A school technology club wants a machine that shows pupils how a mobile robot fetches and hands over things. It is a tracked base that carries a humanoid arm with a five-fingered hand. It drives about a classroom or hall, picks a small object off the floor from above or from the side, and hands it to a pupil. It takes orders from a hand-held radio transmitter and from spoken words. It works indoors, in the dry, on level floors with some dust and the odd pebble. One adult carries it between rooms.

The club already owns 22.2 V lithium chargers with a 5.5 × 2.1 mm barrel plug, and several tools for a robot flange. The hand must come off so that these fit. Pupils stand close, so one push must take the power from everything that moves, and a raised arm must then stay up.

| Need | Target or limit |
|---|---|
| Yearly volume | 5 |
| Length × width, arm upright, loose leads stowed | at most 400 × 320 mm |
| Mass | at most 11 kg |
| Payload, held by the whole hand | 0.2 kg |
| Reach with payload, past the machine's outline on every side | at least 250 mm; at floor level 150 mm |
| Hand-over height | at least 800 mm |
| Driving speed | at least 0.2 m/s |
| Ground clearance between the tracks | at least 25 mm |
| Pebble under one track | 10 mm, without lifting the chassis |
| Running time per charge | at least 20 min |
| Supply | 22.2 V, charged through a 5.5 × 2.1 mm barrel plug |
| Tool face | ISO 9409-1-31.5-4-M5 |
| Stop | one button for all drives; raised arm holds |
| Cost, parts and workshop time | at most €9,000 each |

The designer's answer:

Positions are in mm: x forward from the frame's middle, height from the floor.

**1. How heavy, and how hard the arm pulls.** The mass budget is 8.3 kg. Adding up the pieces gives nearer 9.5 kg, so I check the mass limit against both. About 2.35 kg lies beyond the shoulder. The grasp is 208 + 200 + 66 + 130 = 604 mm from the shoulder axis. With the arm level:
- Shoulder: 2.35 × 9.81 × 0.35 + 0.2 × 9.81 × 0.604 = 9.3 N m; I take 10.
- Elbow: 1.6 × 9.81 × 0.20 + 0.2 × 9.81 × 0.396 = 3.9 N m.
- Wrist: 0.8 × 9.81 × 0.11 + 0.2 × 9.81 × 0.196 = 1.2 N m; I take 1.3.

**2. Reach is limited by tipping, not by the arm.** The road wheels stand from x = -88 to 92. A level arm with its load puts the centre of mass near x = 109, ahead of them.
- Ballast at x = -130 would need 9.7 × 39 / 200 = 1.9 kg to bring it back to 70. That takes the heavier estimate to 11.4 kg, over the limit.
- Moving the idlers and front wheels forward by all 39 mm left under the length limit would only just hold the arm.

The brief doesn't need the level arm. The controller works out the centre of mass before each move and keeps it 22 mm inside the end wheels. Nothing mechanical enforces this. Beside pupils that isn't enough: fixed skids at the four corners must catch the machine before it falls, ahead, behind or sideways. In line with the tracks they stand just high enough to clear a 10 mm pebble; outside them they must sit lower, since the width limit leaves little room there. Their height and reach have to be worked out and tested, also with a pupil pulling at the hand; ahead, the floor-level target leaves them 168 - 150 = 18 mm.

**3. A high deck under a short arm.** The deck's top is at 234 mm and the shoulder at 357.5 mm, so the grasp rises to 357.5 + 604 = 961.5 mm. An arm bolted straight to the hull would need longer links for the same height, with more moment at the shoulder. The frame is 20 × 20 × 1 stainless tube, welded to a 3 mm stainless deck. If one post took the whole 10 N m, it would see about 23 MPa. The deck weighs about 1.1 kg, high up, which is the price of a simple weldment.

**4. Tracks that stay level yet soften a pebble.** Rigid wheels would climb a pebble at its full height. Each of the ten road wheels therefore hangs on a sprung crank with 13.5 mm of travel. Soft springs would let the hull nod under the arm, so they are preloaded. An inner wheel yields at 24 N and an end wheel at 37 N, against a share of 81 / 10 = 8 N at rest. The price is that the springs take only the first few millimetres of a pebble. At 10 mm an inner wheel pushes with about 67 × 20 / 22.9 = 59 N, more than half the weight, and that side lifts. Softer springs, with less preload at the end wheels, must bring every wheel's push at 10 mm well below 81 / 2 = 40 N, and the machine must drive with its weight midway between the end wheels, since a lightly loaded end lifts sooner. Whether such springs fit and still keep the hull level under the arm has to be worked out.

The hull is a 2 mm 5052 channel. The wheels overhang its walls by 25.5 mm. Six aluminium bars between the walls take that moment at the cranks and idlers.

To turn on the spot with the weight spread evenly, each track needs about 0.8 × 81 × 0.18 / 4 / 0.219 × 0.0281 = 0.37 N m, plus chain losses; I allow 0.6. The gear motors are used at 0.8 N m. At 550°/s on a 28.1 mm pitch radius they give 0.27 m/s, with little load.

**5. Six hollow joints in three sizes.** Six axes let the hand meet an object from above or from the side. A standard 1 N m servo is ten times too weak for the shoulder. A planetary gearbox with 1° of play would move the grasp by 10 mm. I use 100:1 strain wave sets with frameless motors, each built as a cartridge.

| Joint | Body | Motor | Rated output | Needed |
|---|---|---|---|---|
| Base, shoulder | 60 mm | 0.25 N m | 17 N m | 10 N m at the shoulder |
| Elbow | 50 mm | 0.10 N m | 7 N m | 4 N m |
| Forearm roll, wrist pitch, tool roll | 40 mm | 0.05 N m | 3.5 N m | 1.3 N m |

The base mainly resists tilt, through its crossed roller bearing. The cost aim decides three things here: the last three joints share one cartridge, the first three share an output bearing and hub, and only shoulder and elbow get brakes. A brake's 0.3 N m becomes 30 N m at the output.

**6. Links cut from solid.** Castings would need patterns that five machines a year don't repay, so the links are milled from 6061. The upper arm is a tray beside the arm's plane, with a 4 mm floor and 2.5 mm walls, and its barrel brings the elbow back to the middle. Tray and forearm channel are open, so boards and wires can be reached. The two corner caps are curved shells and carry little, so they are printed in PA12.

**7. Fingers driven by rods.** Tendons need tensioning and a return spring. Flat rods push and pull, and can be laser-cut. Each digit has one micro servo, four of them in the palm and the thumb's on a shelf of its own; couplers curl the outer links. At its rated 0.07 N m a servo gives a finger's knuckle about 0.07 × 9 / 11 = 0.057 N m. The couplers make the tip move further than the first link alone would, so a straight finger's tip presses with less than 0.057 / 0.085 = 0.67 N. The payload therefore needs the whole hand, and a pinch is for small things.

The hand sits on the horn of a swivel servo that a screw locks, since the tool roll does its job. A plain spacer would be lighter.

**8. Four wires inside, the servo leads outside.** Supply and CAN pairs pass the first five joints through a 6 mm lined bore and end at the sixth. A servo board in the hand would keep its leads inside too, but would add a board and a converter. To save cost, five leads run outside, tied at four points with slack between them. A sheet guard keeps the lowest loop off the left track.

**9. Power and stop.** The 22.2 V, 2.5 Ah pack feeds the drives and the controller through a 5 A fuse. The stop button opens a relay that cuts every drive and lets the brakes close; the controller stays on.

**Making, at five a year**
- Laser-cut, and bent where needed: hull, cross plates, guard, palm and back plates, finger links, rods, rubber pads.
- Turned, some then milled: wheels, hubs, spring posts, cartridge housings, shafts, sprockets.
- Milled: shoulder, upper arm, elbow, forearm, wrist, hand foot, knuckle blocks.
- Sawn and welded: frame.
- Bought: chain, gear motors, reducers, frameless motors, bearings, brakes, servos, battery.

**Assembly and service**
1. Screw the hull together; fit bars, motors, cranks, wheels and springs; close the tracks.
2. Fit battery and power board; bolt on the frame through sleeves, so the tubes aren't crushed.
3. Build the six cartridges aside.
4. Build the arm from the base outward. Thread the wires before their plugs go on.
5. Mount the adapter and the hand's foot, then the finished palm, the thumb and the back plate; tie the outer loom; set the joints' zeros.

Once its sprocket is off, a track motor slides out to the rear. Forearm roll and tool roll cartridges come out forwards with their mount rings; the others leave by the back of their link.

**Check against the brief**

| Target | Verdict |
|---|---|
| 400 × 320 mm | Met: 361 × 286, over guard and charge socket |
| 11 kg | Met on both estimates, 8.3 and 9.5 kg; to be weighed |
| 0.2 kg payload | The arm's joints carry it by the sums above; the hand's grip is to be tested |
| 250 mm past the outline | Estimated 298 ahead, 311 behind, 400 aside; to be tested |
| 150 mm at floor level | Estimated 168 ahead, 221 behind, 300 aside; to be tested |
| 800 mm hand-over | Met: 961.5 |
| 0.2 m/s | Estimated 0.27 with little load; to be tested |
| 25 mm clearance | Missed close beside the tracks, where the cranks hang down to 11; 31 under the hull. The cranks and their axle nuts must move outward until they stand over the chain; room for the springs there has to be worked out |
| 10 mm pebble | Missed: the wheel has 13.5 mm of travel, but its spring lifts that side of the chassis |
| 20 min | Met: 2.5 Ah / 5 A = 30 min |
| Supply and charge plug | Met: 6S pack of 22.2 V, socket for a 5.5 × 2.1 mm plug |
| Tool face | Met at the M5 circle, the 20 mm recess, the 5 mm pin hole and the 40 mm rim, once hand, adapter and standoffs are unscrewed. The flange's foot is 50 mm across, 10 mm too wide for a tool that centres on the rim, so the front 6 mm are turned down to 40 mm and the threads in its side sit behind them |
| Radio and speech | Radio receiver and speech module fitted; to be tested |
| Stop, arm holds | All drives cut; shoulder and elbow braked. The other joints rely on reducer friction; to be tested against the wrist's 1.3 N m, and a joint that sinks needs a brake |
| €9,000 | Not costed; parts and workshop time must be priced before release. Served by shared cartridges, two brakes, bought track chains and no moulds |
| 5 a year | Met: no piece needs a mould or die |

The open arm boards suit dry rooms only, which is all the brief asks. Wheel and joint bearings are sealed against its dust; whether the boards stand it is to be tested. The outer loom can snag, and that stays open: it needs guides that hold its loops close to the arm, with the slack worked out again. The accessory lead reaches the floor behind the right track and must be stowed before driving; the frame needs a clip for it, which isn't in the model yet.

Weak spots I don't accept: the stiff springs and low cranks miss the pebble and clearance targets, and the reach limit lives in the controller alone. The model that follows still has all three. The missing skids hold up its release because pupils stand close, the other two because the brief's targets stand.

design.py (build123d, millimetres) builds the pieces and their assembly, and ends with product, the parts list, where each made piece names the folder of its shop programs. Its other words: bodies: what moves as one, the first standing still; joins: how the copies of a body hold; joints: a tree, each at 0 in the pose drawn; stops: copies that meet at the end of a range; loops: pins that close a linkage; couples: gears, screws, belts and cables; springs: their two ends; cables: drawn only; order: each copy with the way it comes from, and how far; show: about six seconds of the product at work; yearly: how many are made in a year; spec: the ratings, loads, sizes and flows of such a product; drives: what moves each axis; tools: tool points with their payload. Part 1 of 4:

FILE: design.py
import math
from collections import defaultdict
from functools import cache, partial
from types import SimpleNamespace as Sizes

from build123d import *


# ---------------------------------------------------------------- fits and threads
PITCH = {2: 0.4, 2.5: 0.45, 3: 0.5, 4: 0.7, 5: 0.8}
CLEAR = {2: 2.2, 2.5: 2.7, 3: 3.4, 4: 4.5, 5: 5.5}  # clearance holes
CAP_HEAD = {2: 3.8, 2.5: 4.5, 3: 5.5, 4: 7, 5: 8.5}  # ISO 4762
SUNK_HEAD = 2.24  # ISO 10642, times the thread
WASHERS = {3: (3.2, 7, 0.5), 4: (4.3, 9, 0.8), 5: (5.3, 10, 1)}  # ISO 7089
SLIP = 0.04  # comes off a spigot or a bonded seat
PRESS, BEARING_PRESS = 0.03, 0.012
NIP = 0.15  # a crossed roller ring stands so far out of its seat, more than its width can be under size, and is clamped
LEAD_IN = 0.3
RUN_GAP = 0.5  # between two links

# ---------------------------------------------------------------- chassis
SHEET = 2
HULL_TOP, HULL_LOW, HULL_HALF = 96, 43, 84
HULL_REAR, HULL_FRONT, HULL_NOSE = -141, 149, 168
HULL_WINDOWS = [(-100, -6, 28, 46), (76, -4, 54, 44)]  # x, y, length, width
HULL_CUT_OUTS = [(-50, 3.5, 48, 92), (15, 41, 62, 34)]  # they lighten it under the battery and the power board
AXLE_Z, SPROCKET_X, IDLER_X = 61, -148, 151
IDLER_SLOT = Sizes(x=152, travel=6)  # the idler slides here to tension the track
CROSS_X, CROSS_LOW, CROSS_HIGH, CROSS_FLANGE = (-120, 141), 58, 33, 16  # stiffening plates
CROSS_SCREW, CROSS_SCREW_Z, CROSS_CUT_OUT = 10.5, (8, 25), Sizes(y=53, long=38, high=19)
PANEL_HOLES, PANEL_UP = {"switch": (-10, 12.2), "fuse": (18, 12.2)}, 22  # y and hole; they lie under the nose
# Bars join the two walls at the idlers and at each pair of pivots, and take the moment of the overhung wheels.
IDLER_BAR, PIVOT_BAR, BAR_LONG = 12, 7, 2 * (HULL_HALF - SHEET)  # round, and hexagon across its flats
TRACK_Y, TRACK_WIDE, TRACK_PLATE, TRACK_PITCH, TRACK_LINKS = 109.5, 45, 37, 8, 99
TRACK_HALF, TRACK_CLEAT, TRACK_HORN = 1.75, 1, 3.3
TOP_SAG = 340  # radius of the two upper runs; the lower ones take up the rest of the chain
TEETH, TOOTH_TIP, SPOKES, SPOKE = 22, 30.7, 10, 2.4
SPROCKET_R = TRACK_PITCH / 2 / math.sin(math.pi / TEETH)
SPROCKET_WIDE, SPROCKET_RIM, SPROCKET_BOSS, SPROCKET_DISH = 44, 26, 12.5, 23
RIM_GROOVE = Sizes(r=24.9, wide=1.5, deep=0.4)  # in the outer face, between windows and teeth
SPROCKET_SET = -10  # set screw, on the flat of the motor shaft
IDLER_D, IDLER_HUB, IDLER_WIDE, IDLER_SCREWS, IDLER_TURN = 53, 28, 30, 10.5, 52
IDLER_WAIST, IDLER_FOOT = Sizes(d=14, wide=12), Sizes(d=14, high=3)  # of the hub, and of the spacer that bridges the slot
WHEEL_D, ROLLER_D, WHEEL_WIDE, WHEEL_RECESS = 23, 19, 24, 2
WHEEL_Z = TRACK_CLEAT + 2 * TRACK_HALF + WHEEL_D / 2
ROLLER_AT = (-2, 77)
WHEEL_BEARING = (4, 13, 5)  # 624
PIVOT_X, PIVOT_Z = [-103 + 45 * k for k in range(5)], 36
WHEEL_AT = (15, WHEEL_Z - PIVOT_Z)  # from the pivot
CRANK, CRANK_ANGLE, SWING = 20, 83, 38
PIVOT_BUSH, AXLE_SPACER = 6, (4.2, 6.8)
# The springs have 4.7 N/mm. The inner ones give 24 to 66 N at the wheel, which yields at a stone. The first and the last are stretched further,
# and give 37 to 75 N: one pair of them bears three quarters of the rover at rest, so the hull stays level under the arm.
SPRING_ANCHORS, SPRING_Y = {"Spring": (40, 36), "End spring": (42.5, 36)}, 93
STATIONS = {x: "End spring" if x in (PIVOT_X[0], PIVOT_X[-1]) else "Spring" for x in PIVOT_X}
SPRING = Sizes(wire=1.4, outer=9, coils=19, free=40.4)  # free: inside the hooks
SWING_ARM, ARM_WASHER, POST_PIN = 3, WASHERS[3][2], 3
ANCHOR_PIN, HOOK_GROOVE, POST_HEAD = 4.8, 2.4, 1.4
ANCHOR_HIGH = SPRING_Y - HULL_HALF + HOOK_GROOVE / 2 + POST_HEAD
GEAR_MOTOR = Sizes(d=37, gears=26.5, can=34.5, can_long=31, encoder=15.5, off=7, shaft=6, flat=5.5, out=21, boss=12, ring=31)

# ---------------------------------------------------------------- frame
TUBE, TUBE_WALL = 20, 1
FRAME_LONG, FRAME_WIDE, POST_HIGH = 275, 160, 135
DECK, DECK_NOSE, DECK_NOSE_HALF = 3, 168, 36
DECK_TOP = HULL_TOP + POST_HIGH + DECK
DECK_SLOT, DECK_HOLES = (-60, 57), [(125, 55), (112, 68)]
STOP_AT, STOP_HOLE, STOP_KEY = (15, 63), 16.2, (2, 9.8)  # the stop button stands on the deck behind the column; width and reach of its keyway
FRAME_BOLTS, SPARE_HOLE = (-80, 16), -16
FRAME_SLEEVE = TUBE - TUBE_WALL + 0.2  # the bolts clamp through it, not across the hollow tube
RAIL_Y = (FRAME_WIDE - TUBE) / 2
GUARD = Sizes(thick=1.5, z=97, leg=(-115, 20, 112), screw=8)  # it covers the far track where the hand's loom hangs; from, to and top of its leg
GUARD_OUTLINE = [(-160, 84), (GUARD.leg[1], 84), (GUARD.leg[1], 137), (-20, 150), (-178, 150)]

# ---------------------------------------------------------------- arm
BASE_X, SHOULDER_HIGH, UPPER_ARM, FOREARM = 30, 123.5, 208, 200
POSE = (-2, -17.5, 27.5, 56, -38, -32)  # J1 to J6, from the upright arm
FOOT_D, FOOT_HIGH, FOOT_PCD, COLUMN_D, COLUMN_HIGH = 90, 10, 76, 65, 77
SHOULDER_D, SHOULDER_LIP, SHOULDER_BACK = 66, 56, 33
TRAY_FACE, TRAY_THICK, TRAY_FLOOR, TRAY_WALL = 104, 18, 4, 2.5  # depths
CUP_D, CUP_FLOOR, BARREL_D = 68, 5, 56
TRAY_HALF = (30, 25.5)  # at the shoulder and at the elbow
TRAY_BOSSES, TRAY_BOSS, TRAY_INSET = (39, 65, 91, 127, 153, 179), 4.5, 4
TUBE_D, STUB, ELBOW_FACE, WRIST_FACE, THROAT = 52, 27, 62, 51, 2
BORE_FLOOR, STUB_SEAT = -13, 3.5
POCKET = Sizes(wide=12, wall=2.5, half=9, floor=19)  # six in the bores of elbow and wrist
CAP_PLANE, CAP_WALL, CAP_SCREWS = 7, 1.8, [(-9, -21), (9, -21)]
TIE_EYE = Sizes(wide=5, long=9, slot=(1.5, 3.2), bridge=2)  # on each corner cap, at its joint's axis, for the hand's loom
COLLAR_HIGH, COLLAR_FLOOR, COLLAR_WALL, COLLAR_SCREW, COLLAR_SCREWS = 10.5, 3.5, 2.5, 7, 8
RING_PCD = 46
BOW_FACE, BOW_OUT, BOW_OUT_R = 84, -35, 86  # the forearm's open side
BOW_IN, BOW_IN_R, BOW_EDGE, BARREL_BLEND = -30.5, 74, 8, 8  # its closed side
CHANNEL, CHANNEL_FLOOR, CHANNEL_CORNER, CHANNEL_END, LEDGE = 44, 2.5, 6, 14, -122.5
BARREL_LAND = 8  # so much of the forearm's bore centres the cartridge
TOOL_D, TOOL_HIGH, TOOL_PCD, TOOL_RECESS = 50, 12, 31.5, 20  # ISO 9409-1-31.5-4-M5
TOOL_RIM = Sizes(d=40, high=6)  # tools centre on it
TOOL_SIDE_HOLES = Sizes(z=3, count=4, start=25)  # M3, in the wider foot behind the rim

# ---------------------------------------------------------------- joint cartridges
WIRE_BORE, WIRE_TUBE, SHAFT_BORE = 6.5, 8, 8.6
LEAD_HOLE, LINER, LINER_GRIP, FLARE = 2.5, 0.35, 0.2, 0.5  # PTFE sleeving, flared hot at one end, lines the wire bores and the motors' lead holes
FRONT_BEARING, REAR_BEARING, TUBE_BEARING = (12, 18, 4), (15, 21, 4), (8, 12, 3.5)  # 6701, 6702, MR128
REAR_HOLE, REAR_FLOOR, REAR_ROOM = 18, 1.5, 0.5  # the floor stops the rotor 0.3 behind its place, with the spring washer flat
BRAKE_D, BRAKE_HIGH, BRAKE_BORE, BRAKE_PILOT, BRAKE_SUNK, BOARD_PCD = 39, 9, 22, 1, 1.5, 33
BOARD_GAP = {False: 6, True: 5}  # behind the motor housing, or behind the brake
# The motor's ring has 28 poles and gives its sensor 54 to 72 mT, of which nothing reaches the other. The output's has two, and is weak on purpose:
# its low-field sensor gets 25 to 33 mT, and the motor's 7 mT at most.
MOTOR_RING, OUTPUT_RING, RING_SHIM = (22, 28, 1.5), (8, 12, 1.5), (8, 10, 1)
SENSORS = {"MOTOR": (14.2, 161), "OUTPUT": (7.3, 0)}  # radius and angle
RING_GAP, RING_HUB, RING_FLANGE = 1.7, (17, 7.5), 26  # from the board, on which the sensors stand 1 high; the sleeve of the motor ring's hub, and where it ends
SHAFT_END = RING_GAP + OUTPUT_RING[2] + RING_SHIM[2]
DRIVER_D, DRIVER_HOLE, DRIVER_NOTCH, BOARD = 39.5, 9, (7, 4), 1.6
RATIO, DOWEL = 100, (2, 5)
SMALL = Sizes(name="Small", size=11, body=40, lip=2.5, bearing=(20, 31, 5), washer=1.5, flange=23, seal=28, face_pcd=35.5, face_m=2,
              out_pcd=15, out_m=2.5, dowel=9.4, cup=11, teeth=5, pitch_d=27.94, pilot=31, tie_pcd=35, tie_m=2, tie_long=30,
              boss=17.5, boss_bore=8, boss_high=2.4, boss_pcd=12.5, boss_m=2, clamp=1.6, boss_long=12, pin=(2.4, 3, 6), pin_seat=2.3,
              stator=30, stack=6, coil=3, gap_d=21, rotor_bore=14, lead=15, motor=0.05, amps=0.9, rated=3.5, peak=8, grams=(22, 8, 14, 26, 10))
MEDIUM = Sizes(name="Medium", size=14, body=50, lip=3, bearing=(25, 41, 8), washer=2.5, flange=30, seal=36, face_pcd=45.5, face_m=2.5,
               out_pcd=19, out_m=3, dowel=12.8, cup=13, teeth=6, pitch_d=35.56, pilot=38, tie_pcd=44, tie_m=2.5, tie_long=35,
               boss=23, boss_bore=11, boss_high=3, boss_pcd=17, boss_m=3, clamp=2, boss_long=16, pin=(3.5, 4.5, 8), pin_seat=2.8,
               stator=38, stack=8, coil=3.6, gap_d=24, rotor_bore=17, lead=16, motor=0.1, amps=1.2, rated=7, peak=19, grams=(40, 15, 27, 60, 22))
LARGE = Sizes(name="Large", size=17, body=60, lip=3, bearing=(25, 41, 8), washer=2.5, flange=30, seal=36, face_pcd=48, face_m=3,
              out_pcd=19, out_m=3, dowel=12.8, cup=15, teeth=6.5, pitch_d=43.18, pilot=48, tie_pcd=54, tie_m=2.5, tie_long=35,
              boss=27.2, boss_bore=11, boss_high=3.6, boss_pcd=17, boss_m=3, clamp=2, boss_long=16, pin=(3.5, 4.5, 8), pin_seat=2.8,
              stator=50, stack=8, coil=4, gap_d=35, rotor_bore=26, lead=21, motor=0.25, amps=2, rated=17, peak=30, grams=(66, 25, 45, 83, 32))
for m in (SMALL, MEDIUM, LARGE):  # heights, from the gear housing's front; the output is up
    m.z_out = m.lip + RUN_GAP + 1
    m.z_cup = -m.bearing[2] - m.washer
    m.z_teeth = m.z_cup - m.cup
    m.z_plate = m.z_teeth - m.teeth + 1
    m.z_motor = m.z_plate - 3
    m.z_stack = m.z_motor - 6 - m.stack
    m.z_back = m.z_stack - m.coil - 6

# ---------------------------------------------------------------- hand: x across the palm, y the way the fingers curl
STANDOFF, STANDOFF_AT, ADAPTER, ADAPTER_TURN, HAND_TURN = 35, (45, -45), 4, -20, 37
ADAPTER_TOP = STANDOFF + ADAPTER
ADAPTER_OUTLINE = [(-71, -21), (21, -21), (21, 41), (-40, 41)]
SWIVEL_AT, SWIVEL_TURN, SWIVEL_SCREWS, HORN_TURN = (-18, -2), -65, 7, 40
SWIVEL = Sizes(long=40.4, wide=20, ears=54.5, holes=49.5, across=10, hole=3.4, up=10, down=26.7, axis=10.1, collar=13, collar_high=1.6, spline=5.9, top=16)
SERVO = Sizes(long=22.8, wide=12.2, ears=32.3, holes=27.8, across=0, hole=2.2, up=4, down=18.5, axis=6.1, collar=11.6, collar_high=6, spline=4.8, top=15.5)  # MG90S
EAR = 2.5
BACK_Y, PALM_Y, BACK_SHEET = -2.5, 21, 1.5
BACK_OUTLINE, BACK_SPARE = [(-31, 134.5), (27, 124), (20, 56.5), (-26, 53), (-40, 56), (-52, 123.5)], (-21.7, 71.4)
BACK_X, BACK_Z = (-41, 16.5), 117.5  # the back plate's upper screws
BACK_POST = Sizes(low=86.2, high=95.8, screws=(88.5, 93.5), arm=6, end=120.5)  # each goes into a post that reaches over a servo
PALM_OUTLINE = [(-44, 55), (18, 55), (26, 116), (26, 133), (9, 133), (6, 143), (-12, 143), (-14, 146.5), (-29, 146.5), (-33, 133), (-46, 133)]
PALM_SIDE = Sizes(x=-54.5, low=70, high=120, deep=22)  # a wall, bent back over the index finger's rod and the middle finger's servo
PALM_PAD, PALM_PAD_OUTLINE = 3, [(-35, 104), (-17, 104), (-17, 121), (10, 121), (4, 141), (-15, 144), (-28, 144), (-35, 124)]
FOOT_Z, FOOT_BACK_SCREWS, FOOT_PALM_SCREWS = ADAPTER_TOP + SWIVEL.top, [(-11, 63), (-3, 71), (-37.5, 65)], [(-19.5, 58.8), (-6, 58.8)]
KNUCKLE_Y, SERVO_BEHIND = 10, 2
FINGERS = {"index": (-43, 141, 68.5, -1), "middle": (-23, 154.5, 102, 1), "ring": (-3, 151, 102, -1), "little": (17, 141, 68.5, 1)}  # x, knuckle, servo, side of the rod
ROD_OUT = {"index": 4, "middle": 4, "ring": 5, "little": 4, "thumb": 0}  # spacers set the rods off their links, and so the servos 4 apart and clear of the wall
LINK, STRIP, CHEEK, PLAY, PIN, EYE, SMALL_EYE = 4, 1.5, 3, 0.1, 3, 4.5, 2.6
THUMB_AT, THUMB_TILT, THUMB_SERVO = (FINGERS["index"][0] + LINK + PLAY, 79, 88), 60, 43  # its tip moves in the plane of the index finger's
SHELF, SHELF_TAB, SHELF_STUDS = 3, (26.5, 41.5, 42), [(-3, 24), (3, 36)]
PHALANX, THUMB_PHALANX, TIP, TIP_PAD = (32, 30), 24, 27, 10
CURL, THUMB_CURL, DIGIT_RANGE = (20, 19, 40), (102, 40), 80
PINCH = {"index": 25, "thumb": -40}  # the two pads face each other, 2 apart
LUG, HORN, COUPLER_CRANK, THUMB_CRANK = 9, 11, 7, 12
LUG_ANGLE, THUMB_LUG_ANGLE = -130, -152  # from the first link toward the palm
ANCHOR_ANGLE, MIDDLE_ANGLE, TIP_ANGLE, THUMB_TIP_ANGLE = 110, -149, -170, -110
BLOCK_ENDS, BLOCK_BACK, BLOCK_FACE = (-20, -7.5), -4, PALM_Y - KNUCKLE_Y  # from the knuckle
CHEEK_SCREWS, BLOCK_SCREWS = [(-10.5, 5), (-16, -1)], [(-17.5, 0), (-14.5, -4)]

# ---------------------------------------------------------------- electrics
BATTERY, BATTERY_AT = (66, 111, 22), (-50, 3.5)  # six 18650 cells in a row
POWER_OUTLINE = [(-62, 22), (-17, 47), (15, 58), (69, -20), (42, -43), (-18, -41)]
POWER_HOLES, POWER_TILT, POWER_POST, POWER_UP = [(-17, -28), (55, -19), (-3, 40)], 30, 15, 48
EASEL_AT, EASEL_FOOT, EASEL_SCREWS = (15, -34), 20, [(0, -13), (30, -13)]
EASEL_CUT_OUT = Sizes(at=(21, -14), size=(30, 32))  # it lets air to the back of the power board
CONTROL, CONTROL_AT, CONTROL_POST, CONTROL_HOLES = (76, 44), (-96, 122), 12, [(-12, -16), (32, -16)]
CONTROL_POSTS = [CONTROL_AT[0] + x for x, y in CONTROL_HOLES]
JUNCTION, JUNCTION_PITCH = (24, 17), 2.5
DRIVER_PLUGS = {"in": (-11.9, 1.8), "out": (11.9, 1.8), "motor": (7.7, -12.6), "brake": (-7, -13), "cell": (-7.4, 13.2)}
POWER_PLUGS = {"supply": (-37, 4), "servos": (-45, 23), "arm": (8, 48), "right": (31, 19), "left": (21, 34), "can": (-13, 42), "link": (-24, 33), "stop": (50, -4), "spare": (42, 4)}
TRACK_PLUG_WAY = 35  # the tracks' two plugs lie flat and point this way
RELAY_AT, RELAY_WINDOW = (-17.5, -10), (32, 16)  # the relay hangs under the power board and reaches into the easel
CONTROL_PLUGS = {"supply": (3, 17), "link": (-12.5, 9.5), "right": (-15, 3.5), "left": (-3, 3.5), "speech": (-15, -2.5), "receiver": (-3, -2.5)}
SERVO_PLUGS = [(-19 + 3.6 * k, 17) for k in range(5)]
JUNCTION_PLUGS = {"in": (-4.5, 2.6), "out": (-4.5, -5.2)}
RECEIVER, RECEIVER_AT = (31, 12, 38), (-72.5, 80.5)
SPEECH = (16, 34, 9)
TERMINALS, TERMINALS_AT, TERMINAL_PITCH, TERMINAL_DOWN = (16.5, 15, 13), (22, 0), 8, 3.4  # under the hull
TIE, TIE_HEAD, LEAD = (2.5, 1), (5, 3.6, 4.7), 3
HULL_TIES = {"terminals": (*TERMINALS_AT, TERMINALS[1], TERMINALS[2]), "charge": (20, -22, 5, LEAD), "accessory": (-10, 14, 5, LEAD)}  # x, y, width and depth of what is tied
# The hand's loom is tied at a standoff, at the wrist's and the elbow's axes and at a post, and each span has its own slack: 160 long for J6, 230 for J4 and J5,
# and 530 for J1 and J2, which take 525 at most. When the elbow comes near the post, the last span's bight lies on the track guard.
LOOM, LOOM_TIES = 4.8, (9, 212)  # heights of the first and the last tie
EDGING = (1, 2.5)  # wall and lip of the strip round the hull's windows


# ================================================================ sketches and holes
UP, DOWN = (Align.CENTER, Align.CENTER, Align.MIN), (Align.CENTER, Align.CENTER, Align.MAX)
FLIP = Rot(180, 0, 0)


def polar(r, angle):
    return r * math.cos(math.radians(angle)), r * math.sin(math.radians(angle))


def ring_of(d, count, start=0):
    return [polar(d / 2, start + 360 * k / count) for k in range(count)]


def section(*corners):
    """Half the section of a round piece: corners (diameter, z), or (diameter, z, chamfer)."""
    corners = list(dict.fromkeys(corners))
    spots, points = [Vector(c[0] / 2, c[1]) for c in corners], []
    for k, corner in enumerate(corners):
        ways = [(spots[n % len(spots)] - spots[k]).normalized() for n in (k - 1, k + 1)]
        points += [spots[k] + way * corner[2] for way in ways] if corner[2:] else [spots[k]]
    with BuildSketch(Plane.XZ) as half:
        Polygon(*points, align=None)
    return half.sketch


def turned(*corners):
    with BuildPart() as piece:
        revolve(section(*corners), Axis.Z)
    return piece.part


def outline(points, radius):
    with BuildSketch() as flat:
        Polygon(*points, align=None)
        fillet(flat.vertices(), radius)
    return flat.sketch


def corners_of(flat):
    """The outside corners of a sketch that is being built."""
    return [v for v in flat.vertices() if sum(flat.sketch.is_inside(Vector(v) + polar(0.05, a + 1)) for a in range(0, 360, 10)) < 17]


def lever(a, ra, b, rb):
    """Two eyes and the web between them."""
    a, b = Vector(a), Vector(b)
    lean = math.degrees(math.acos((ra - rb) / (b - a).length))
    left, right = ((b - a).normalized().rotate(Axis.Z, turn) for turn in (lean, -lean))
    with BuildSketch() as flat:
        with BuildLine():
            ThreePointArc(a + left * ra, a - (b - a).normalized() * ra, a + right * ra)
            Line(a + right * ra, b + right * rb)
            ThreePointArc(b + right * rb, b + (b - a).normalized() * rb, b + left * rb)
            Line(b + left * rb, a + left * ra)
        make_face()
    return flat.sketch


def bent_strip(points, thick, plane):
    """The section of a bent sheet along its middle; the inside radius is one thickness."""
    with BuildSketch(plane) as strip:
        with BuildLine():
            FilletPolyline(*points, radius=1.5 * thick)
        trace(line_width=thick)
    return strip.sketch


def drilled(d, depth):
    Cylinder(d / 2, depth, align=DOWN, mode=Mode.SUBTRACT)


def tapped(d, depth, blind=True):
    drilled(d, depth)
    if blind:
        drilled(d - PITCH[d], depth + 2 * PITCH[d])


def reamed(d, depth):
    drilled(d, depth)
    drilled(d - 0.2, depth + 0.6)


def countersunk(d, depth, sunk=0):
    drilled(CLEAR[d], depth)
    with Locations((0, 0, 0.5)):
        wide = SUNK_HEAD * d / 2 + 0.5 + sunk
        Cone(d / 2, wide, wide - d / 2, align=DOWN, mode=Mode.SUBTRACT)


def counterbored(d, depth, sunk):
    drilled(CLEAR[d], depth)
    drilled(CAP_HEAD[d] + (0.5 if d < 4 else 1), sunk)


def radial(d, z, count, start):
    """Places round a cylinder, with z pointing outward."""
    return [Rot(0, 0, start + 360 * k / count) * Pos(d / 2, 0, z) * Rot(0, 90, 0) for k in range(count)]


# ================================================================ standard parts
def make_screw(standard, d, length):
    wide, high = {"ISO4762": (CAP_HEAD[d], d), "ISO7380": (1.9 * d, 0.55 * d), "ISO7045": (2 * d, 0.8 * d)}.get(standard, (d, 0))
    shank = [(0, -length), (d, -length, 0.12 * d)]
    head = {"ISO4762": [(d, 0), (wide, 0), (wide, high, 0.1 * d)],
            "ISO7380": [(d, 0), (wide, 0), (wide, 0.15 * high), (0.8 * wide, 0.62 * high), (0.45 * wide, high)],
            "ISO7045": [(d, 0), (wide, 0), (wide, 0.45 * high), (0.85 * wide, 0.8 * high), (0.55 * wide, high)],
            "ISO10642": [(d, -(SUNK_HEAD - 1) * d / 2), (SUNK_HEAD * d, 0)],
            "ISO4026": [(d, 0)]}[standard]
    with BuildPart() as screw:
        revolve(section(*shank, *head, (0, high)), Axis.Z)
        with BuildSketch(Plane.XY.offset(high)):
            if standard == "ISO7045":
                Rectangle(d, 0.25 * d)
                Rectangle(0.25 * d, d)
            else:
                RegularPolygon(d * {"ISO4762": 0.4, "ISO4026": 0.23}.get(standard, 0.31), 6, major_radius=False)
        extrude(amount=-0.45 * d, mode=Mode.SUBTRACT)
    return screw.part


def make_lock_nut(d):
    flats, hexagon, high = {3: (5.5, 2.4, 4), 4: (7, 3.2, 5), 5: (8, 4.7, 6.2)}[d]
    with BuildPart() as nut:
        with BuildSketch():
            RegularPolygon(flats / 2, 6, major_radius=False)
        extrude(amount=hexagon)
        with Locations((0, 0, hexagon)):
            Cone(0.47 * flats, 0.4 * flats, high - hexagon, align=UP)
        Hole(d / 2)
    return nut.part


def make_sleeve(bore, outer, length):
    with BuildPart() as sleeve:
        Cylinder(outer / 2, length, align=UP)
        Hole(bore / 2)
    return sleeve.part


def make_liner(bore, length):
    outer = bore + 2 * LINER
    return turned((bore, FLARE), (bore + 2 * FLARE, 0), (outer + 2 * FLARE, 0), (outer, FLARE), (outer, length), (bore, length))


def make_standoff(d, flats, length, stud=0):
    with BuildPart() as post:
        with BuildSketch():
            RegularPolygon(flats / 2, 6, major_radius=False)
        extrude(amount=length)
        with Locations((0, 0, length)):
            drilled(d, 2 * d if stud else length)
        if stud:
            Cylinder(d / 2, stud, align=DOWN)
    return post.part


def make_dowel(d, length):
    with BuildPart() as pin:
        revolve(section((0, 0), (d, 0, 0.2), (d, length, 0.2), (0, length)), Axis.Z)
    return pin.part


def make_stud(d, length):
    """The ribs under its head bite into the sheet."""
    return turned((0, -0.6), (1.5 * d, -0.6), (1.5 * d, 0), (d + PRESS, 0), (d + PRESS, SHEET), (d, SHEET), (d, length, 0.12 * d), (0, length))


def make_spring_pin(bore, d, length):
    with BuildPart() as pin:
        revolve(section((bore, 0), (d + PRESS, 0, 0.2), (d + PRESS, length, 0.2), (bore, length)), Axis.Z)
        Box(d, 0.4, length, align=(Align.MIN, Align.CENTER, Align.MIN), mode=Mode.SUBTRACT)
    return pin.part


def make_bearing_ring(size, inner):
    bore, outer, wide = size
    land = bore + 0.32 * (outer - bore)
    with BuildPart() as ring:
        if inner:
            revolve(section((bore, 0), (land, 0), (land, wide), (bore, wide)), Axis.Z)
        else:  # its shields lie back from the faces
            rim = outer - 0.3 * (outer - bore)
            revolve(section((land + 0.1, 0.2), (rim, 0.2), (rim, 0), (outer, 0, 0.2), (outer, wide, 0.2), (rim, wide), (rim, wide - 0.2), (land + 0.1, wide - 0.2)), Axis.Z)
    return ring.part


# ================================================================ chassis
POST_AT = polar(CRANK, CRANK_ANGLE)
SPRING_LONG = {name: math.dist(POST_AT, at) + (POST_PIN + ANCHOR_PIN) / 2 for name, at in SPRING_ANCHORS.items()}  # the hooks bear on the far sides of their grooves
MOTOR_SCREWS = [(x, y + GEAR_MOTOR.off) for x, y in ring_of(GEAR_MOTOR.ring, 3, 90)]
CROSS_HOLES = [(x + way * CROSS_SCREW, CROSS_LOW + z) for x, way in zip(CROSS_X, (1, -1)) for z in CROSS_SCREW_Z]
TIE_HOLES = [(x, y + side * (wide + TIE[1]) / 2) for x, y, wide, deep in HULL_TIES.values() for side in (-1, 1)]


def hull_side():
    bend = HULL_TOP - 2 * SHEET
    with BuildSketch() as side:
        Polygon((HULL_REAR, bend), (HULL_REAR, HULL_LOW), (IDLER_SLOT.x, HULL_LOW), (IDLER_SLOT.x, 2 * AXLE_Z - HULL_LOW), (HULL_FRONT, bend - 6), (HULL_FRONT, bend), align=None)
        with Locations((SPROCKET_X + GEAR_MOTOR.off, AXLE_Z)):
            Circle(19.5)
        with Locations((IDLER_SLOT.x, AXLE_Z)):
            Circle(AXLE_Z - HULL_LOW)
        for x in PIVOT_X:
            add(lever((x, PIVOT_Z), 5, (x, HULL_LOW + 3), 6))
        with Locations((11, HULL_LOW - 1)):  # spare lug
            RectangleRounded(17, 11, 3.5)
        with Locations(*[(x, PIVOT_Z) for x in PIVOT_X], *CROSS_HOLES, (6.5, 40.5), (15.5, 40.5), *[(SPROCKET_X + x, AXLE_Z + z) for z, x in MOTOR_SCREWS]):
            Circle(CLEAR[3] / 2, mode=Mode.SUBTRACT)
        with Locations((SPROCKET_X, AXLE_Z)):
            Circle(GEAR_MOTOR.boss / 2 + 0.15, mode=Mode.SUBTRACT)
            Rectangle(20, GEAR_MOTOR.shaft + 1, align=(Align.MAX, Align.CENTER), mode=Mode.SUBTRACT)  # each motor slides out to the rear
        with Locations(ROLLER_AT):
            Circle(CLEAR[4] / 2, mode=Mode.SUBTRACT)
        with Locations((IDLER_SLOT.x, AXLE_Z)):
            SlotCenterToCenter(IDLER_SLOT.travel, CLEAR[4] - 0.2, mode=Mode.SUBTRACT)
        for x, spring in STATIONS.items():  # the ends of each curved slot stop the swing arm
            end = math.degrees(0.3 / CRANK)
            SlotArc(Edge.make_circle(CRANK, Plane((x, PIVOT_Z, 0)), CRANK_ANGLE + end, CRANK_ANGLE + SWING - end), POST_PIN + 0.66, mode=Mode.SUBTRACT)
            with Locations(Vector(x, PIVOT_Z) + SPRING_ANCHORS[spring]):
                Circle(CLEAR[3] / 2, mode=Mode.SUBTRACT)
    return side.sketch


def make_hull():
    flat, middle, low = HULL_HALF - 2 * SHEET, HULL_HALF - SHEET / 2, HULL_TOP - 2 * SHEET - 1
    with BuildPart() as hull:
        extrude(bent_strip([(-middle, low), (-middle, HULL_TOP - SHEET / 2), (middle, HULL_TOP - SHEET / 2), (middle, low)], SHEET, Plane.YZ.offset(HULL_REAR)),
                HULL_FRONT - HULL_REAR, (1, 0, 0))
        with BuildSketch(Plane.XY.offset(HULL_TOP)):
            Polygon((HULL_FRONT, 20 - flat), (HULL_NOSE, 36 - flat), (HULL_NOSE, flat - 36), (HULL_FRONT, flat - 20), align=None)
        extrude(amount=-SHEET)
        with BuildSketch(Plane.XZ.offset(HULL_HALF - SHEET), Plane.XZ.offset(-HULL_HALF)):
            add(hull_side())
        extrude(amount=SHEET)
        with BuildSketch(Plane.XY.offset(HULL_TOP)):
            for x, y, length, width in HULL_WINDOWS + HULL_CUT_OUTS:
                with Locations((x, y)):
                    RectangleRounded(length, width, 2)
            with Locations(*[(x, side * RAIL_Y) for x in FRAME_BOLTS for side in (-1, 1)]):
                Circle(CLEAR[4] / 2)
            with Locations(*[(EASEL_AT[0] + x, EASEL_AT[1] + y) for x, y in EASEL_SCREWS], *TIE_HOLES):
                Circle(CLEAR[3] / 2)
        extrude(amount=-SHEET, mode=Mode.SUBTRACT)
    return hull.part


def make_cross_plate():
    half, mid = HULL_HALF - 1.5 * SHEET, SHEET / 2
    with BuildPart() as plate:
        extrude(bent_strip([(CROSS_FLANGE, -half), (mid, -half), (mid, half), (CROSS_FLANGE, half)], SHEET, Plane.XY), CROSS_HIGH, (0, 0, 1))
        for y, d in PANEL_HOLES.values():
            with Locations(Pos(0, y, PANEL_UP) * Rot(0, -90, 0)):
                drilled(d, SHEET)
        with BuildSketch(Plane.YZ), Locations(*[(side * CROSS_CUT_OUT.y, CROSS_HIGH / 2) for side in (-1, 1)]):
            SlotOverall(CROSS_CUT_OUT.long, CROSS_CUT_OUT.high)
        extrude(amount=SHEET, mode=Mode.SUBTRACT)
        with Locations(*[Pos(CROSS_SCREW, side * (half + mid), z) * Rot(-90 * side, 0, 0) for z in CROSS_SCREW_Z for side in (-1, 1)]):
            drilled(CLEAR[3], SHEET)
    return plate.part


def make_cross_bar(across, thread, hexagon):
    with BuildPart() as bar:
        with BuildSketch():
            if hexagon:
                RegularPolygon(across / 2, 6, major_radius=False)
            else:
                Circle(across / 2)
        extrude(amount=BAR_LONG / 2, both=True)
        with Locations(Pos(0, 0, BAR_LONG / 2), FLIP * Pos(0, 0, BAR_LONG / 2)):
            tapped(thread, 2.5 * thread)
    return bar.part


def make_swing_arm():
    with BuildPart() as arm:
        with BuildSketch():
            add(lever((0, 0), 5.5, WHEEL_AT, 4.8))
            add(lever((0, 0), 5, POST_AT, 4))
            Circle(PIVOT_BUSH / 2, mode=Mode.SUBTRACT)
            with Locations(WHEEL_AT):
                Circle(2.1, mode=Mode.SUBTRACT)
            with Locations(POST_AT):
                Circle(POST_PIN / 2, mode=Mode.SUBTRACT)
        extrude(amount=SWING_ARM)
    return arm.part


def make_pivot_bush():
    high, seat, flange = SWING_ARM + 0.1, PIVOT_BUSH - SLIP, PIVOT_BUSH + 2
    with BuildPart() as bush:
        revolve(section((3.1, 0), (seat, 0, 0.15), (seat, high), (flange, high), (flange, high + 1, 0.2), (3.1, high + 1)), Axis.Z)
    return bush.part


def make_spring_post():
    tail, top = SWING_ARM + ARM_WASHER + SHEET + 0.3, ANCHOR_HIGH - ARM_WASHER - SWING_ARM
    neck = top - POST_HEAD
    with BuildPart() as post:
        revolve(section((0, -tail), (POST_PIN + PRESS, -tail, LEAD_IN), (POST_PIN + PRESS, 0), (5, 0), (5, neck - HOOK_GROOVE), (POST_PIN, neck - HOOK_GROOVE), (POST_PIN, neck),
                        (5, neck), (5, top, LEAD_IN), (0, top)), Axis.Z)
    return post.part


def make_spring_anchor():
    """It is bolted to the hull."""
    neck = ANCHOR_HIGH - POST_HEAD
    with BuildPart() as anchor:
        revolve(section((3.2, 0), (7, 0), (7, neck - HOOK_GROOVE), (ANCHOR_PIN, neck - HOOK_GROOVE), (ANCHOR_PIN, neck), (6, neck), (6, ANCHOR_HIGH, 0.2), (3.2, ANCHOR_HIGH)), Axis.Z)
    return anchor.part


def make_spring(name):
    return make_sleeve(SPRING.outer - 2 * SPRING.wire, SPRING.outer, SPRING_LONG[name])


def make_wheel(d):
    """Two treads; the track's horns run in the groove between them."""
    half, seat, groove = WHEEL_WIDE / 2, WHEEL_BEARING[1] - BEARING_PRESS, 3
    floor, dish = half - WHEEL_RECESS - WHEEL_BEARING[2], d - 5.4 + (ROLLER_D == d) * 1.4
    end = [(d - 7.6, groove), (d, groove, LEAD_IN), (d, half, 0.6), (dish, half), (dish, half - WHEEL_RECESS), (seat, half - WHEEL_RECESS, LEAD_IN), (seat, floor), (9, floor)]
    with BuildPart() as wheel:
        revolve(section(*end, *[(c[0], -c[1], *c[2:]) for c in reversed(end)]), Axis.Z)
    return wheel.part


def make_spacer(length):
    bore, outer = AXLE_SPACER
    with BuildPart() as spacer:
        revolve(section((bore, 0), (outer, 0, 0.2), (outer, length, 0.2), (bore, length)), Axis.Z)
    return spacer.part


def make_idler_spacer():
    """Its nose bears on the bearing's inner ring, through the idler's disc."""
    (bore, nose), foot, length = AXLE_SPACER, IDLER_FOOT, TRACK_Y - HULL_HALF - IDLER_WIDE / 2
    with BuildPart() as spacer:
        revolve(section((bore, 0), (foot.d, 0, 0.2), (foot.d, foot.high), (nose, length - SHEET - 0.5), (nose, length, 0.2), (bore, length)), Axis.Z)
    return spacer.part


def make_idler_hub():
    half, seat = IDLER_WIDE / 2, WHEEL_BEARING[1] - BEARING_PRESS
    end = [(IDLER_WAIST.d, IDLER_WAIST.wide / 2), (IDLER_HUB, IDLER_WAIST.wide / 2, LEAD_IN), (IDLER_HUB, half, LEAD_IN), (seat, half, LEAD_IN), (seat, half - WHEEL_BEARING[2]), (9, half - WHEEL_BEARING[2])]
    with BuildPart() as hub:
        revolve(section(*end, *[(c[0], -c[1], *c[2:]) for c in reversed(end)]), Axis.Z)
        with Locations(Pos(0, 0, half), FLIP * Pos(0, 0, half)), Locations(*ring_of(2 * IDLER_SCREWS, 3)):
            tapped(3, 7)
    return hub.part


def make_idler_disc():
    with BuildSketch() as slots:
        with PolarLocations(0, 3, 45):
            Polygon((1, 0), polar(40, -32), polar(40, 32), align=None)
        Circle(21.5, mode=Mode.INTERSECT)
        Circle(15, mode=Mode.SUBTRACT)
        fillet(slots.vertices(), 1)
    with BuildPart() as disc:
        with BuildSketch():
            Circle(IDLER_D / 2)
            add(slots.sketch, mode=Mode.SUBTRACT)
            Circle(4.75, mode=Mode.SUBTRACT)
            with Locations(*ring_of(2 * IDLER_SCREWS, 3)):
                Circle(CLEAR[3] / 2, mode=Mode.SUBTRACT)
        extrude(amount=SHEET)
    return disc.part


def make_sprocket_blank():
    half, tip, rim, boss = SPROCKET_WIDE / 2, 2 * TOOTH_TIP, 2 * SPROCKET_RIM, 2 * SPROCKET_BOSS
    end = [(boss - 3, half - 6), (rim, half - 6), (rim, half - 3), (tip, half - 3), (tip, half), (13, half, LEAD_IN), (13, half - 3), (GEAR_MOTOR.shaft, half - 3, LEAD_IN)]
    with BuildPart() as blank:
        revolve(section(*end, *[(c[0], -c[1], *c[2:]) for c in reversed(end)]), Axis.Z)
    return blank.part


def make_sprocket():
    half = SPROCKET_WIDE / 2
    with BuildSketch() as windows:
        Circle(SPROCKET_DISH)
        Circle(SPROCKET_BOSS, mode=Mode.SUBTRACT)
        with PolarLocations(SPROCKET_DISH / 2, SPOKES):
            Rectangle(SPROCKET_DISH + 2, SPOKE, mode=Mode.SUBTRACT)
        fillet(windows.vertices(), 1.6)
    with BuildPart() as sprocket:
        add(make_sprocket_blank())
        with BuildSketch():  # the pin ends of the track lie in these gaps
            with PolarLocations(SPROCKET_R, TEETH):
                add(lever((0, 0), TRACK_HALF + 0.25, (4, 0), 3.6))
            add(windows.sketch)
        extrude(amount=half, both=True, mode=Mode.SUBTRACT)
        with BuildSketch(Plane.XY.offset(half - 2), Plane.XY.offset(-half)):
            Circle(SPROCKET_DISH + 0.5)
            Circle(SPROCKET_BOSS - 0.5, mode=Mode.SUBTRACT)
        extrude(amount=2, mode=Mode.SUBTRACT)
        with BuildSketch(Plane.XY.offset(half)):
            Circle(RIM_GROOVE.r + RIM_GROOVE.wide / 2)
            Circle(RIM_GROOVE.r - RIM_GROOVE.wide / 2, mode=Mode.SUBTRACT)
        extrude(amount=-RIM_GROOVE.deep, mode=Mode.SUBTRACT)
        with Locations(*radial(2 * SPROCKET_BOSS - 3, SPROCKET_SET, 1, 90)):
            tapped(4, SPROCKET_BOSS - 1.5, False)
    return sprocket.part


def track_arcs(low_sag):
    """The line of the pins: round the sprocket, over the roller, round the idler and under the road wheels. Arcs as (centre, start, radius, length)."""
    def wrap(d):
        return math.hypot(d / 2 + TRACK_HALF, TRACK_PITCH / 2)

    low = wrap(WHEEL_D) + TRACK_CLEAT + TRACK_HALF
    wheels = [(complex(SPROCKET_X, AXLE_Z), SPROCKET_R), (complex(*ROLLER_AT), wrap(ROLLER_D)), (complex(IDLER_X, AXLE_Z), wrap(IDLER_D)),
              (complex(PIVOT_X[-1] + WHEEL_AT[0] + 2, low), wrap(WHEEL_D)), (complex(PIVOT_X[0] + WHEEL_AT[0] - 2, low), wrap(WHEEL_D))]
    circles = []
    for (a, ra), (b, rb), sag in zip(wheels, wheels[1:] + wheels[:1], (-TOP_SAG, -TOP_SAG, low_sag, 1e7, low_sag)):
        span, da, db = abs(b - a), abs(sag - ra), abs(sag - rb)
        along = (da * da - db * db + span * span) / (2 * span)
        circles += [(a, ra), (a + (b - a) / span * complex(along, -math.copysign(math.sqrt(da * da - along * along), sag)), sag)]
    meets = [(a * rb - b * ra) / (rb - ra) for (a, ra), (b, rb) in zip(circles, circles[1:] + circles[:1])]
    arcs = []
    for k, (centre, r) in enumerate(circles):
        turn = (meets[k] - centre) / (meets[k - 1] - centre)
        arcs.append((centre, meets[k - 1] - centre, r, -math.atan2(turn.imag, turn.real) * math.copysign(1, r) % math.tau * abs(r)))
    return arcs


def laid_chain(arcs):
    """The pins, one pitch apart in a straight line, and how far the last link reaches past the first pin."""
    def pin(run):
        for centre, start, r, length in 2 * arcs:
            if run <= length:
                return centre + start * complex(math.cos(run / r), -math.sin(run / r))
            run -= length

    runs = [arcs[0][3] + arcs[1][3] + (arcs[2][3] - TRACK_PITCH) / 2]  # one link lies flat on the roller
    for _ in range(TRACK_LINKS):
        run = runs[-1] + TRACK_PITCH
        for _ in range(4):
            run += TRACK_PITCH - abs(pin(run) - pin(runs[-1]))
        runs.append(run)
    return [(pin(run).real, pin(run).imag) for run in runs[:-1]], runs[-1] - runs[0] - sum(arc[3] for arc in arcs)


@cache
def track_pins():
    """The pins of one loop (x, z); its lower runs sag until it closes."""
    slack, taut = 10 * TRACK_PITCH, 1000 * TRACK_PITCH
    while taut - slack > 0.01:
        sag = (slack + taut) / 2
        pins, spare = laid_chain(track_arcs(sag))
        slack, taut = (slack, sag) if spare > 0 else (sag, taut)
    return pins


def make_track_link():
    near, far = TRACK_HALF + 0.25, TRACK_PITCH - TRACK_HALF - 0.25
    with BuildPart() as link:
        with BuildSketch(Plane.XZ):
            Polygon((near, -TRACK_HALF), (far, -TRACK_HALF), (far, TRACK_HALF), (far + 0.9, TRACK_HALF + 0.4), (far + 0.9, TRACK_HALF + TRACK_CLEAT),
                    (near - 0.9, TRACK_HALF + TRACK_CLEAT), (near - 0.9, TRACK_HALF + 0.4), (near, TRACK_HALF), align=None)
        extrude(amount=TRACK_PLATE / 2, both=True)
        for y, wide in ((-TRACK_PLATE / 2 + 3, 6), (0, 8), (TRACK_PLATE / 2 - 3, 6)):
            with Locations((TRACK_HALF, y, 0)):
                Box(2 * TRACK_HALF, wide, 2.4)
        Cylinder(TRACK_HALF - 0.1, TRACK_WIDE, rotation=(90, 0, 0))
        with Locations((TRACK_PITCH - TRACK_HALF, -8.3, 0), (TRACK_PITCH - TRACK_HALF, 8.3, 0)):
            Box(1, 8, 2.4)
        with Locations(*[(TRACK_PITCH / 2, y, TRACK_HALF + TRACK_CLEAT) for y in (-12, 0, 12)]):
            Box(2.6, 4.5, 3, mode=Mode.SUBTRACT)
        with BuildSketch(Plane.XZ):
            Polygon((near, 0), (near + 1.2, -TRACK_HALF - TRACK_HORN), (far - 1.2, -TRACK_HALF - TRACK_HORN), (far, 0), align=None)
        extrude(amount=1.5, both=True)
    return link.part


def make_track():
    pins, link = track_pins(), make_track_link()
    with BuildPart() as track:
        with Locations(*[Pos(a[0], 0, a[1]) * Rot(0, -math.degrees(math.atan2(b[1] - a[1], b[0] - a[0])), 0) for a, b in zip(pins, pins[1:] + pins[:1])]):
            add(link)
    return track.part


def make_gear_motor():
    g = GEAR_MOTOR
    with BuildPart() as motor:
        with Locations((0, g.off, 0)):
            Cylinder(g.d / 2, g.gears, align=DOWN)
            Cylinder(g.can / 2, g.gears + g.can_long, align=DOWN)
            Cylinder(g.can / 2 - 1, g.gears + g.can_long + g.encoder, align=DOWN)
        Cylinder(g.boss / 2, 6, align=UP)
        Cylinder(g.shaft / 2 + 0.03, 12, mode=Mode.SUBTRACT)
        with Locations(*MOTOR_SCREWS):
            drilled(3, 4)
    return motor.part


def make_gear_motor_shaft():
    g = GEAR_MOTOR
    with BuildPart() as shaft:
        revolve(section((0, -5.9), (g.shaft - 0.02, -5.9), (g.shaft - 0.02, g.out, 0.5), (0, g.out)), Axis.Z)
        with Locations((0, g.flat, g.out)):
            Box(g.shaft, g.shaft, 12, align=DOWN, mode=Mode.SUBTRACT)
    return shaft.part


# ================================================================ frame
BASE_BOLTS, GUARD_HOLES = ring_of(FOOT_PCD, 4, 45), [*CONTROL_POSTS, GUARD.screw]


def make_tube(length):
    with BuildPart() as tube:
        with BuildSketch(Plane.YZ):
            RectangleRounded(TUBE, TUBE, 2)
            RectangleRounded(TUBE - 2 * TUBE_WALL, TUBE - 2 * TUBE_WALL, 2 - TUBE_WALL, mode=Mode.SUBTRACT)
        extrude(amount=length / 2, both=True)
    return tube.part


def make_post():
    return make_tube(POST_HIGH)


def make_end_rail():
    with BuildPart() as rail:
        add(make_tube(FRAME_WIDE - 2 * TUBE))
        with Locations((0, 0, -TUBE / 2 + TUBE_WALL)):  # vent for welding
            drilled(3, TUBE_WALL)
    return rail.part


def make_side_rail(far):
    with BuildPart() as rail:
        add(make_tube(FRAME_LONG - 2 * TUBE))
        with Locations(*[(x, 0, TUBE / 2) for x in (*FRAME_BOLTS, SPARE_HOLE)]):
            drilled(CLEAR[4], TUBE)
        with Locations(*[(x, 0, TUBE / 2) for x in FRAME_BOLTS]):  # for the sleeves
            drilled(7, TUBE_WALL)
        if far:  # for the guard and the controller
            with Locations(*[Pos(x, TUBE / 2, 0) * Rot(-90, 0, 0) for x in GUARD_HOLES]):
                drilled(CLEAR[3], TUBE_WALL)
            with Locations(*[Pos(x, -TUBE / 2, 0) * Rot(90, 0, 0) for x in GUARD_HOLES]):
                drilled(6.5, TUBE_WALL)
    return rail.part


def make_track_guard():
    """Its leg lies against the far rail, under the controller's standoffs."""
    thick, (rear, front, top) = GUARD.thick, GUARD.leg
    y, z = (FRAME_WIDE + thick) / 2, GUARD.z + thick / 2
    with BuildPart() as guard:
        with BuildSketch(Plane.XY.offset(GUARD.z)) as flat:
            Polygon(*GUARD_OUTLINE, align=None)
            fillet(flat.vertices().sort_by(Axis.Y)[2:], 3)
        extrude(amount=thick)
        extrude(bent_strip([(y, top), (y, z), (GUARD_OUTLINE[0][1] + thick, z)], thick, Plane.YZ.offset(rear)), front - rear, (1, 0, 0))
        with Locations(*[Pos(x, FRAME_WIDE / 2, HULL_TOP + TUBE / 2) * Rot(90, 0, 0) for x in GUARD_HOLES]):
            drilled(CLEAR[3], thick)
    return guard.part

def make_deck():
    x, y = FRAME_LONG / 2, FRAME_WIDE / 2
    with BuildPart() as deck:
        with BuildSketch():
            add(outline([(-x, -y), (x, -y), (DECK_NOSE, -DECK_NOSE_HALF), (DECK_NOSE, DECK_NOSE_HALF), (x, y), (-x, y)], 2))
            with Locations(*[(sum(DECK_SLOT) / 2, side * BASE_BOLTS[0][1]) for side in (-1, 1)]):
                SlotCenterToCenter(DECK_SLOT[1] - DECK_SLOT[0], CLEAR[5], mode=Mode.SUBTRACT)
            with Locations(*[(a * u, b * v) for u, v in DECK_HOLES for a in (-1, 1) for b in (-1, 1)]):
                Circle(3.5, mode=Mode.SUBTRACT)
            with Locations(STOP_AT):
                Circle(STOP_HOLE / 2, mode=Mode.SUBTRACT)
                Rectangle(STOP_KEY[1], STOP_KEY[0], align=(Align.MIN, Align.CENTER), mode=Mode.SUBTRACT)
        extrude(amount=DECK)
    return deck.part


# ================================================================ joint cartridges
PLATE_BOSS = 20.5
SET_SCREW_UP, GENERATOR_HUB, SHAFT_FLAT = 2, 17, 0.5
BOARD_SCREWS, BRAKE_SCREWS = ring_of(BOARD_PCD, 3, 30), ring_of(BOARD_PCD, 3)


def board_z(m, brake):
    """The face of the driver board that looks at the encoder rings."""
    return m.z_back - BRAKE_HIGH * brake - BOARD_GAP[brake]


def face_screws(m):
    return ring_of(m.face_pcd, 6, 30)


def tie_screws(m):
    return ring_of(m.tie_pcd, 6)


def out_screws(m):
    return ring_of(m.out_pcd, 6, 30)


def boss_screws(m):
    return ring_of(m.boss_pcd, 6)


def boss_pins(m):
    """Every other screw of the flexspline stands in a spring pin; the three carry 110 N m in shear, or 33 in a small joint."""
    return boss_screws(m)[::2]


def make_gear_housing(m):
    seat, wide, rear = m.bearing[1], m.bearing[2], m.z_teeth - 1
    shoulder = max(seat - 3, m.pitch_d + 0.66) if m.pilot <= seat else seat - 3
    with BuildPart() as housing:
        bore = [(m.pilot, rear, LEAD_IN), (m.pilot, m.z_cup + 0.5), (shoulder, m.z_cup + 0.5)] if m.pilot > shoulder else [(m.pilot, rear, LEAD_IN)]
        revolve(section((seat, -NIP, LEAD_IN), (m.body - SLIP, -NIP, LEAD_IN), (m.body - SLIP, rear, LEAD_IN), *bore, (shoulder, -wide), (seat, -wide)), Axis.Z)
        with Locations(*face_screws(m)):
            tapped(m.face_m, 2 * m.face_m + 3)
        with Locations(Pos(0, 0, rear) * FLIP), Locations(*tie_screws(m)):
            tapped(m.tie_m, 6)
    return housing.part


def make_roller_ring(m, inner):
    bore, outer, wide = m.bearing
    race = bore + 0.42 * (outer - bore)
    with BuildPart() as ring:
        if inner:
            revolve(section((bore, -wide), (race, -wide), (race, 0), (bore, 0)), Axis.Z)
        else:
            revolve(section((race + 0.1, -wide), (outer, -wide, LEAD_IN), (outer, 0, LEAD_IN), (race + 0.1, 0)), Axis.Z)
    return ring.part


def make_hub(m):
    seat, rear = m.bearing[0] - 0.01, NIP - m.bearing[2]
    with BuildPart() as hub:
        revolve(section((WIRE_BORE, m.z_out, 0.5), (m.flange - 0.02, m.z_out, LEAD_IN), (m.flange - 0.02, 0), (seat, 0), (seat, rear, LEAD_IN),
                        (m.boss_bore, rear, LEAD_IN), (m.boss_bore, rear + 2.5), (WIRE_BORE, rear + 2.5)), Axis.Z)
        with Locations((0, 0, m.z_out)):
            with Locations(*out_screws(m)):
                tapped(m.out_m, m.z_out - rear, False)
            with Locations(*boss_screws(m)):
                tapped(m.boss_m, m.z_out - rear, False)
            with Locations((m.dowel, 0)):
                reamed(DOWEL[0], 3)
        with Locations((0, 0, m.pin_seat - m.bearing[2])), Locations(*boss_pins(m)):
            drilled(m.pin[1], m.pin_seat)
    return hub.part


def make_clamp_washer(m):
    outer = m.bearing[0] + 0.35 * (m.bearing[1] - m.bearing[0])
    with BuildPart() as washer:
        revolve(section((m.boss_bore, 0), (outer, 0, LEAD_IN), (outer, m.washer), (m.boss_bore, m.washer)), Axis.Z)
        with Locations((0, 0, m.washer)), Locations(*boss_screws(m)):
            drilled(CLEAR[m.boss_m], m.washer)
        with Locations((0, 0, m.washer)), Locations(*boss_pins(m)):
            drilled(m.pin[1], m.washer)
    return washer.part


def make_flexspline(m):
    mouth, seat, wall = m.z_teeth - m.teeth, m.z_cup - m.boss_high, m.pitch_d - 1
    with BuildPart() as cup:
        revolve(section((m.boss_bore, m.z_cup), (m.boss, m.z_cup), (m.boss, m.z_cup - 0.8), (wall + 0.6, m.z_cup - 0.8), (wall + 0.6, m.z_teeth), (m.pitch_d, m.z_teeth),
                        (m.pitch_d, mouth), (wall, mouth), (wall, m.z_cup - 1.2), (m.boss, m.z_cup - 1.2), (m.boss, seat), (m.boss_bore, seat)), Axis.Z)
        with Locations((0, 0, m.z_cup)), Locations(*boss_screws(m)):
            drilled(CLEAR[m.boss_m], m.boss_high)
        with Locations((0, 0, m.z_cup)), Locations(*boss_pins(m)):
            drilled(m.pin[1], m.boss_high)
    return cup.part


def make_circular_spline(m):
    pilot, rim, front, rear = m.pilot - 0.02, m.body - 0.4, m.z_teeth, m.z_teeth - m.teeth
    with BuildPart() as ring:
        revolve(section((m.pitch_d + 0.1, front), (pilot, front), (pilot, front - 1), (rim, front - 1), (rim, rear + 1), (pilot, rear + 1), (pilot, rear), (m.pitch_d + 0.1, rear)), Axis.Z)
        with Locations((0, 0, front)), Locations(*tie_screws(m)):
            drilled(CLEAR[m.tie_m], m.teeth)
    return ring.part


def make_wave_generator(m):
    bore, top, rear, race = FRONT_BEARING[0], m.z_teeth + 2 * SET_SCREW_UP, m.z_teeth - m.teeth, m.pitch_d - 1.1
    with BuildPart() as plug:
        revolve(section((bore, top), (GENERATOR_HUB, top), (GENERATOR_HUB, m.z_teeth - 0.5), (race, m.z_teeth - 0.5, 0.4), (race, rear + 0.3),
                        (bore + 1.6, rear + 0.3), (bore + 1.6, m.z_motor + 0.5), (bore, m.z_motor + 0.5)), Axis.Z)
        with Locations(*radial(GENERATOR_HUB, m.z_teeth + SET_SCREW_UP, 2, 0)):
            drilled(2, 3)
    return plug.part


def make_wire_tube(m, brake):
    """It turns with the output, keeps the wires off the rotor and carries the output encoder's ring."""
    seat, end = m.z_cup - m.boss_high, board_z(m, brake) - BOARD
    spigot, flange, top = m.boss_bore - SLIP, m.boss_pcd + CAP_HEAD[m.boss_m] + 0.5, 2 - m.bearing[2]
    with BuildPart() as tube:
        revolve(section((WIRE_BORE, top), (spigot, top, LEAD_IN), (spigot, seat), (flange, seat), (flange, seat - m.clamp), (WIRE_TUBE - 0.02, seat - m.clamp),
                        (WIRE_TUBE - 0.02, end, LEAD_IN), (WIRE_BORE, end)), Axis.Z)
        with Locations((0, 0, seat)), Locations(*boss_screws(m)):
            drilled(CLEAR[m.boss_m], m.clamp)
    return tube.part


def make_support_plate(m):
    rim, spigot, seat, end = m.body - 0.4, m.stator - SLIP, FRONT_BEARING[1] - BEARING_PRESS, m.z_motor + 0.5 - FRONT_BEARING[2]
    with BuildPart() as plate:
        revolve(section((seat - 2, m.z_motor + 1.5), (m.pilot, m.z_motor + 1.5), (m.pilot, m.z_plate, LEAD_IN), (rim, m.z_plate), (rim, m.z_motor), (spigot, m.z_motor),
                        (spigot, m.z_motor - 1, LEAD_IN), (PLATE_BOSS, m.z_motor - 1), (PLATE_BOSS, end), (seat, end, LEAD_IN), (seat, m.z_motor + 0.5), (seat - 2, m.z_motor + 0.5)), Axis.Z)
        with Locations((0, 0, m.z_plate)), Locations(*tie_screws(m)):
            drilled(CLEAR[m.tie_m], 3)
    return plate.part


def make_rotor_shaft(m, brake):
    front, rear, top, end = FRONT_BEARING[0] - 0.01, REAR_BEARING[0] + BEARING_PRESS, m.z_teeth + 2 * SET_SCREW_UP, board_z(m, brake) + SHAFT_END
    seat, collar, stop = m.rotor_bore - SLIP, max(m.rotor_bore + 2.5, 20), m.z_motor + 0.5 - FRONT_BEARING[2]
    inside = TUBE_BEARING[1] - BEARING_PRESS
    step = [(14 - SLIP, stop), (14 - SLIP, stop - 0.5), (seat, stop - 0.5, LEAD_IN)] if m.rotor_bore > 14 else [(seat, stop, LEAD_IN)]
    with BuildPart() as shaft:
        revolve(section((SHAFT_BORE, top), (front, top, LEAD_IN), (front, stop), *step, (seat, m.z_stack - 2), (collar, m.z_stack - 2), (collar, m.z_back + 6.4),
                        (16.5, m.z_back + 6.4), (16.5, m.z_back + 6), (rear, m.z_back + 6), (rear, end, LEAD_IN),
                        (inside, end, LEAD_IN), (inside, end + TUBE_BEARING[2]), (SHAFT_BORE, end + TUBE_BEARING[2])), Axis.Z)
        with Locations((0, 0, top)), PolarLocations(FRONT_BEARING[0] / 2 - SHAFT_FLAT + 1, 2):  # for the wave generator's set screws
            Box(2, 10, 2 * SET_SCREW_UP, align=DOWN, mode=Mode.SUBTRACT)
        if brake:  # drives the brake disc
            with Locations((REAR_BEARING[0] / 2 - SHAFT_FLAT + 1, 0, end)):
                Box(2, 10, m.z_back - end, align=UP, mode=Mode.SUBTRACT)
    return shaft.part


def make_stator(m):
    bore, outer, coil, top = m.gap_d + 0.6, m.stator - SLIP, m.stator - 3.2, m.z_stack + m.stack
    with BuildPart() as stator:
        revolve(section((bore, m.z_stack), (bore + 1, m.z_stack), (bore + 1, m.z_stack - m.coil, 0.8), (coil, m.z_stack - m.coil, 0.8), (coil, m.z_stack), (outer, m.z_stack),
                        (outer, top), (coil, top), (coil, top + m.coil, 0.8), (bore + 1, top + m.coil, 0.8), (bore + 1, top), (bore, top)), Axis.Z)
    return stator.part


def make_rotor(m):
    return make_sleeve(m.rotor_bore, m.gap_d, m.stack + 4)


def make_motor_housing(m):
    rim, seat, room, floor, braked = m.body - 0.4, REAR_BEARING[1], m.stator - 1.2, m.z_back + REAR_FLOOR, m is not SMALL
    pilot = [(BRAKE_BORE - SLIP, m.z_back), (BRAKE_BORE - SLIP, m.z_back - BRAKE_PILOT, LEAD_IN), (REAR_HOLE, m.z_back - BRAKE_PILOT)] if braked else [(REAR_HOLE, m.z_back)]
    with BuildPart() as housing:
        revolve(section((m.stator, m.z_motor, LEAD_IN), (rim, m.z_motor), (rim, m.z_back, LEAD_IN), *pilot, (REAR_HOLE, floor), (seat, floor),
                        (seat, m.z_back + 5, LEAD_IN), (room, m.z_back + 5), (room, m.z_stack), (m.stator, m.z_stack)), Axis.Z)
        with Locations(Pos(0, 0, m.z_back) * FLIP):
            with Locations(*tie_screws(m)):
                drilled(CLEAR[m.tie_m], m.z_motor - m.z_back)
            with Locations((0, -m.lead)):  # for the motor's leads, at the windings and clear of the rotor
                drilled(LEAD_HOLE, 7.5)
            with Locations(*[(x, -y) for x, y in BOARD_SCREWS + BRAKE_SCREWS * braked]):
                tapped(2, 5, m.stator < BOARD_PCD)
    return housing.part


def make_spring_washer():
    bore, outer, bow, thick = 18.2, REAR_BEARING[1] - 0.3, 100, 0.2
    with BuildPart() as washer:
        with Locations((0, 0, REAR_ROOM + 0.25 - bow)):
            Cylinder(bow, outer + 2, rotation=(0, 90, 0))
            Cylinder(bow - thick, outer + 2, rotation=(0, 90, 0), mode=Mode.SUBTRACT)
        Cylinder(outer / 2, 4, mode=Mode.INTERSECT)
        Hole(bore / 2)
    return washer.part
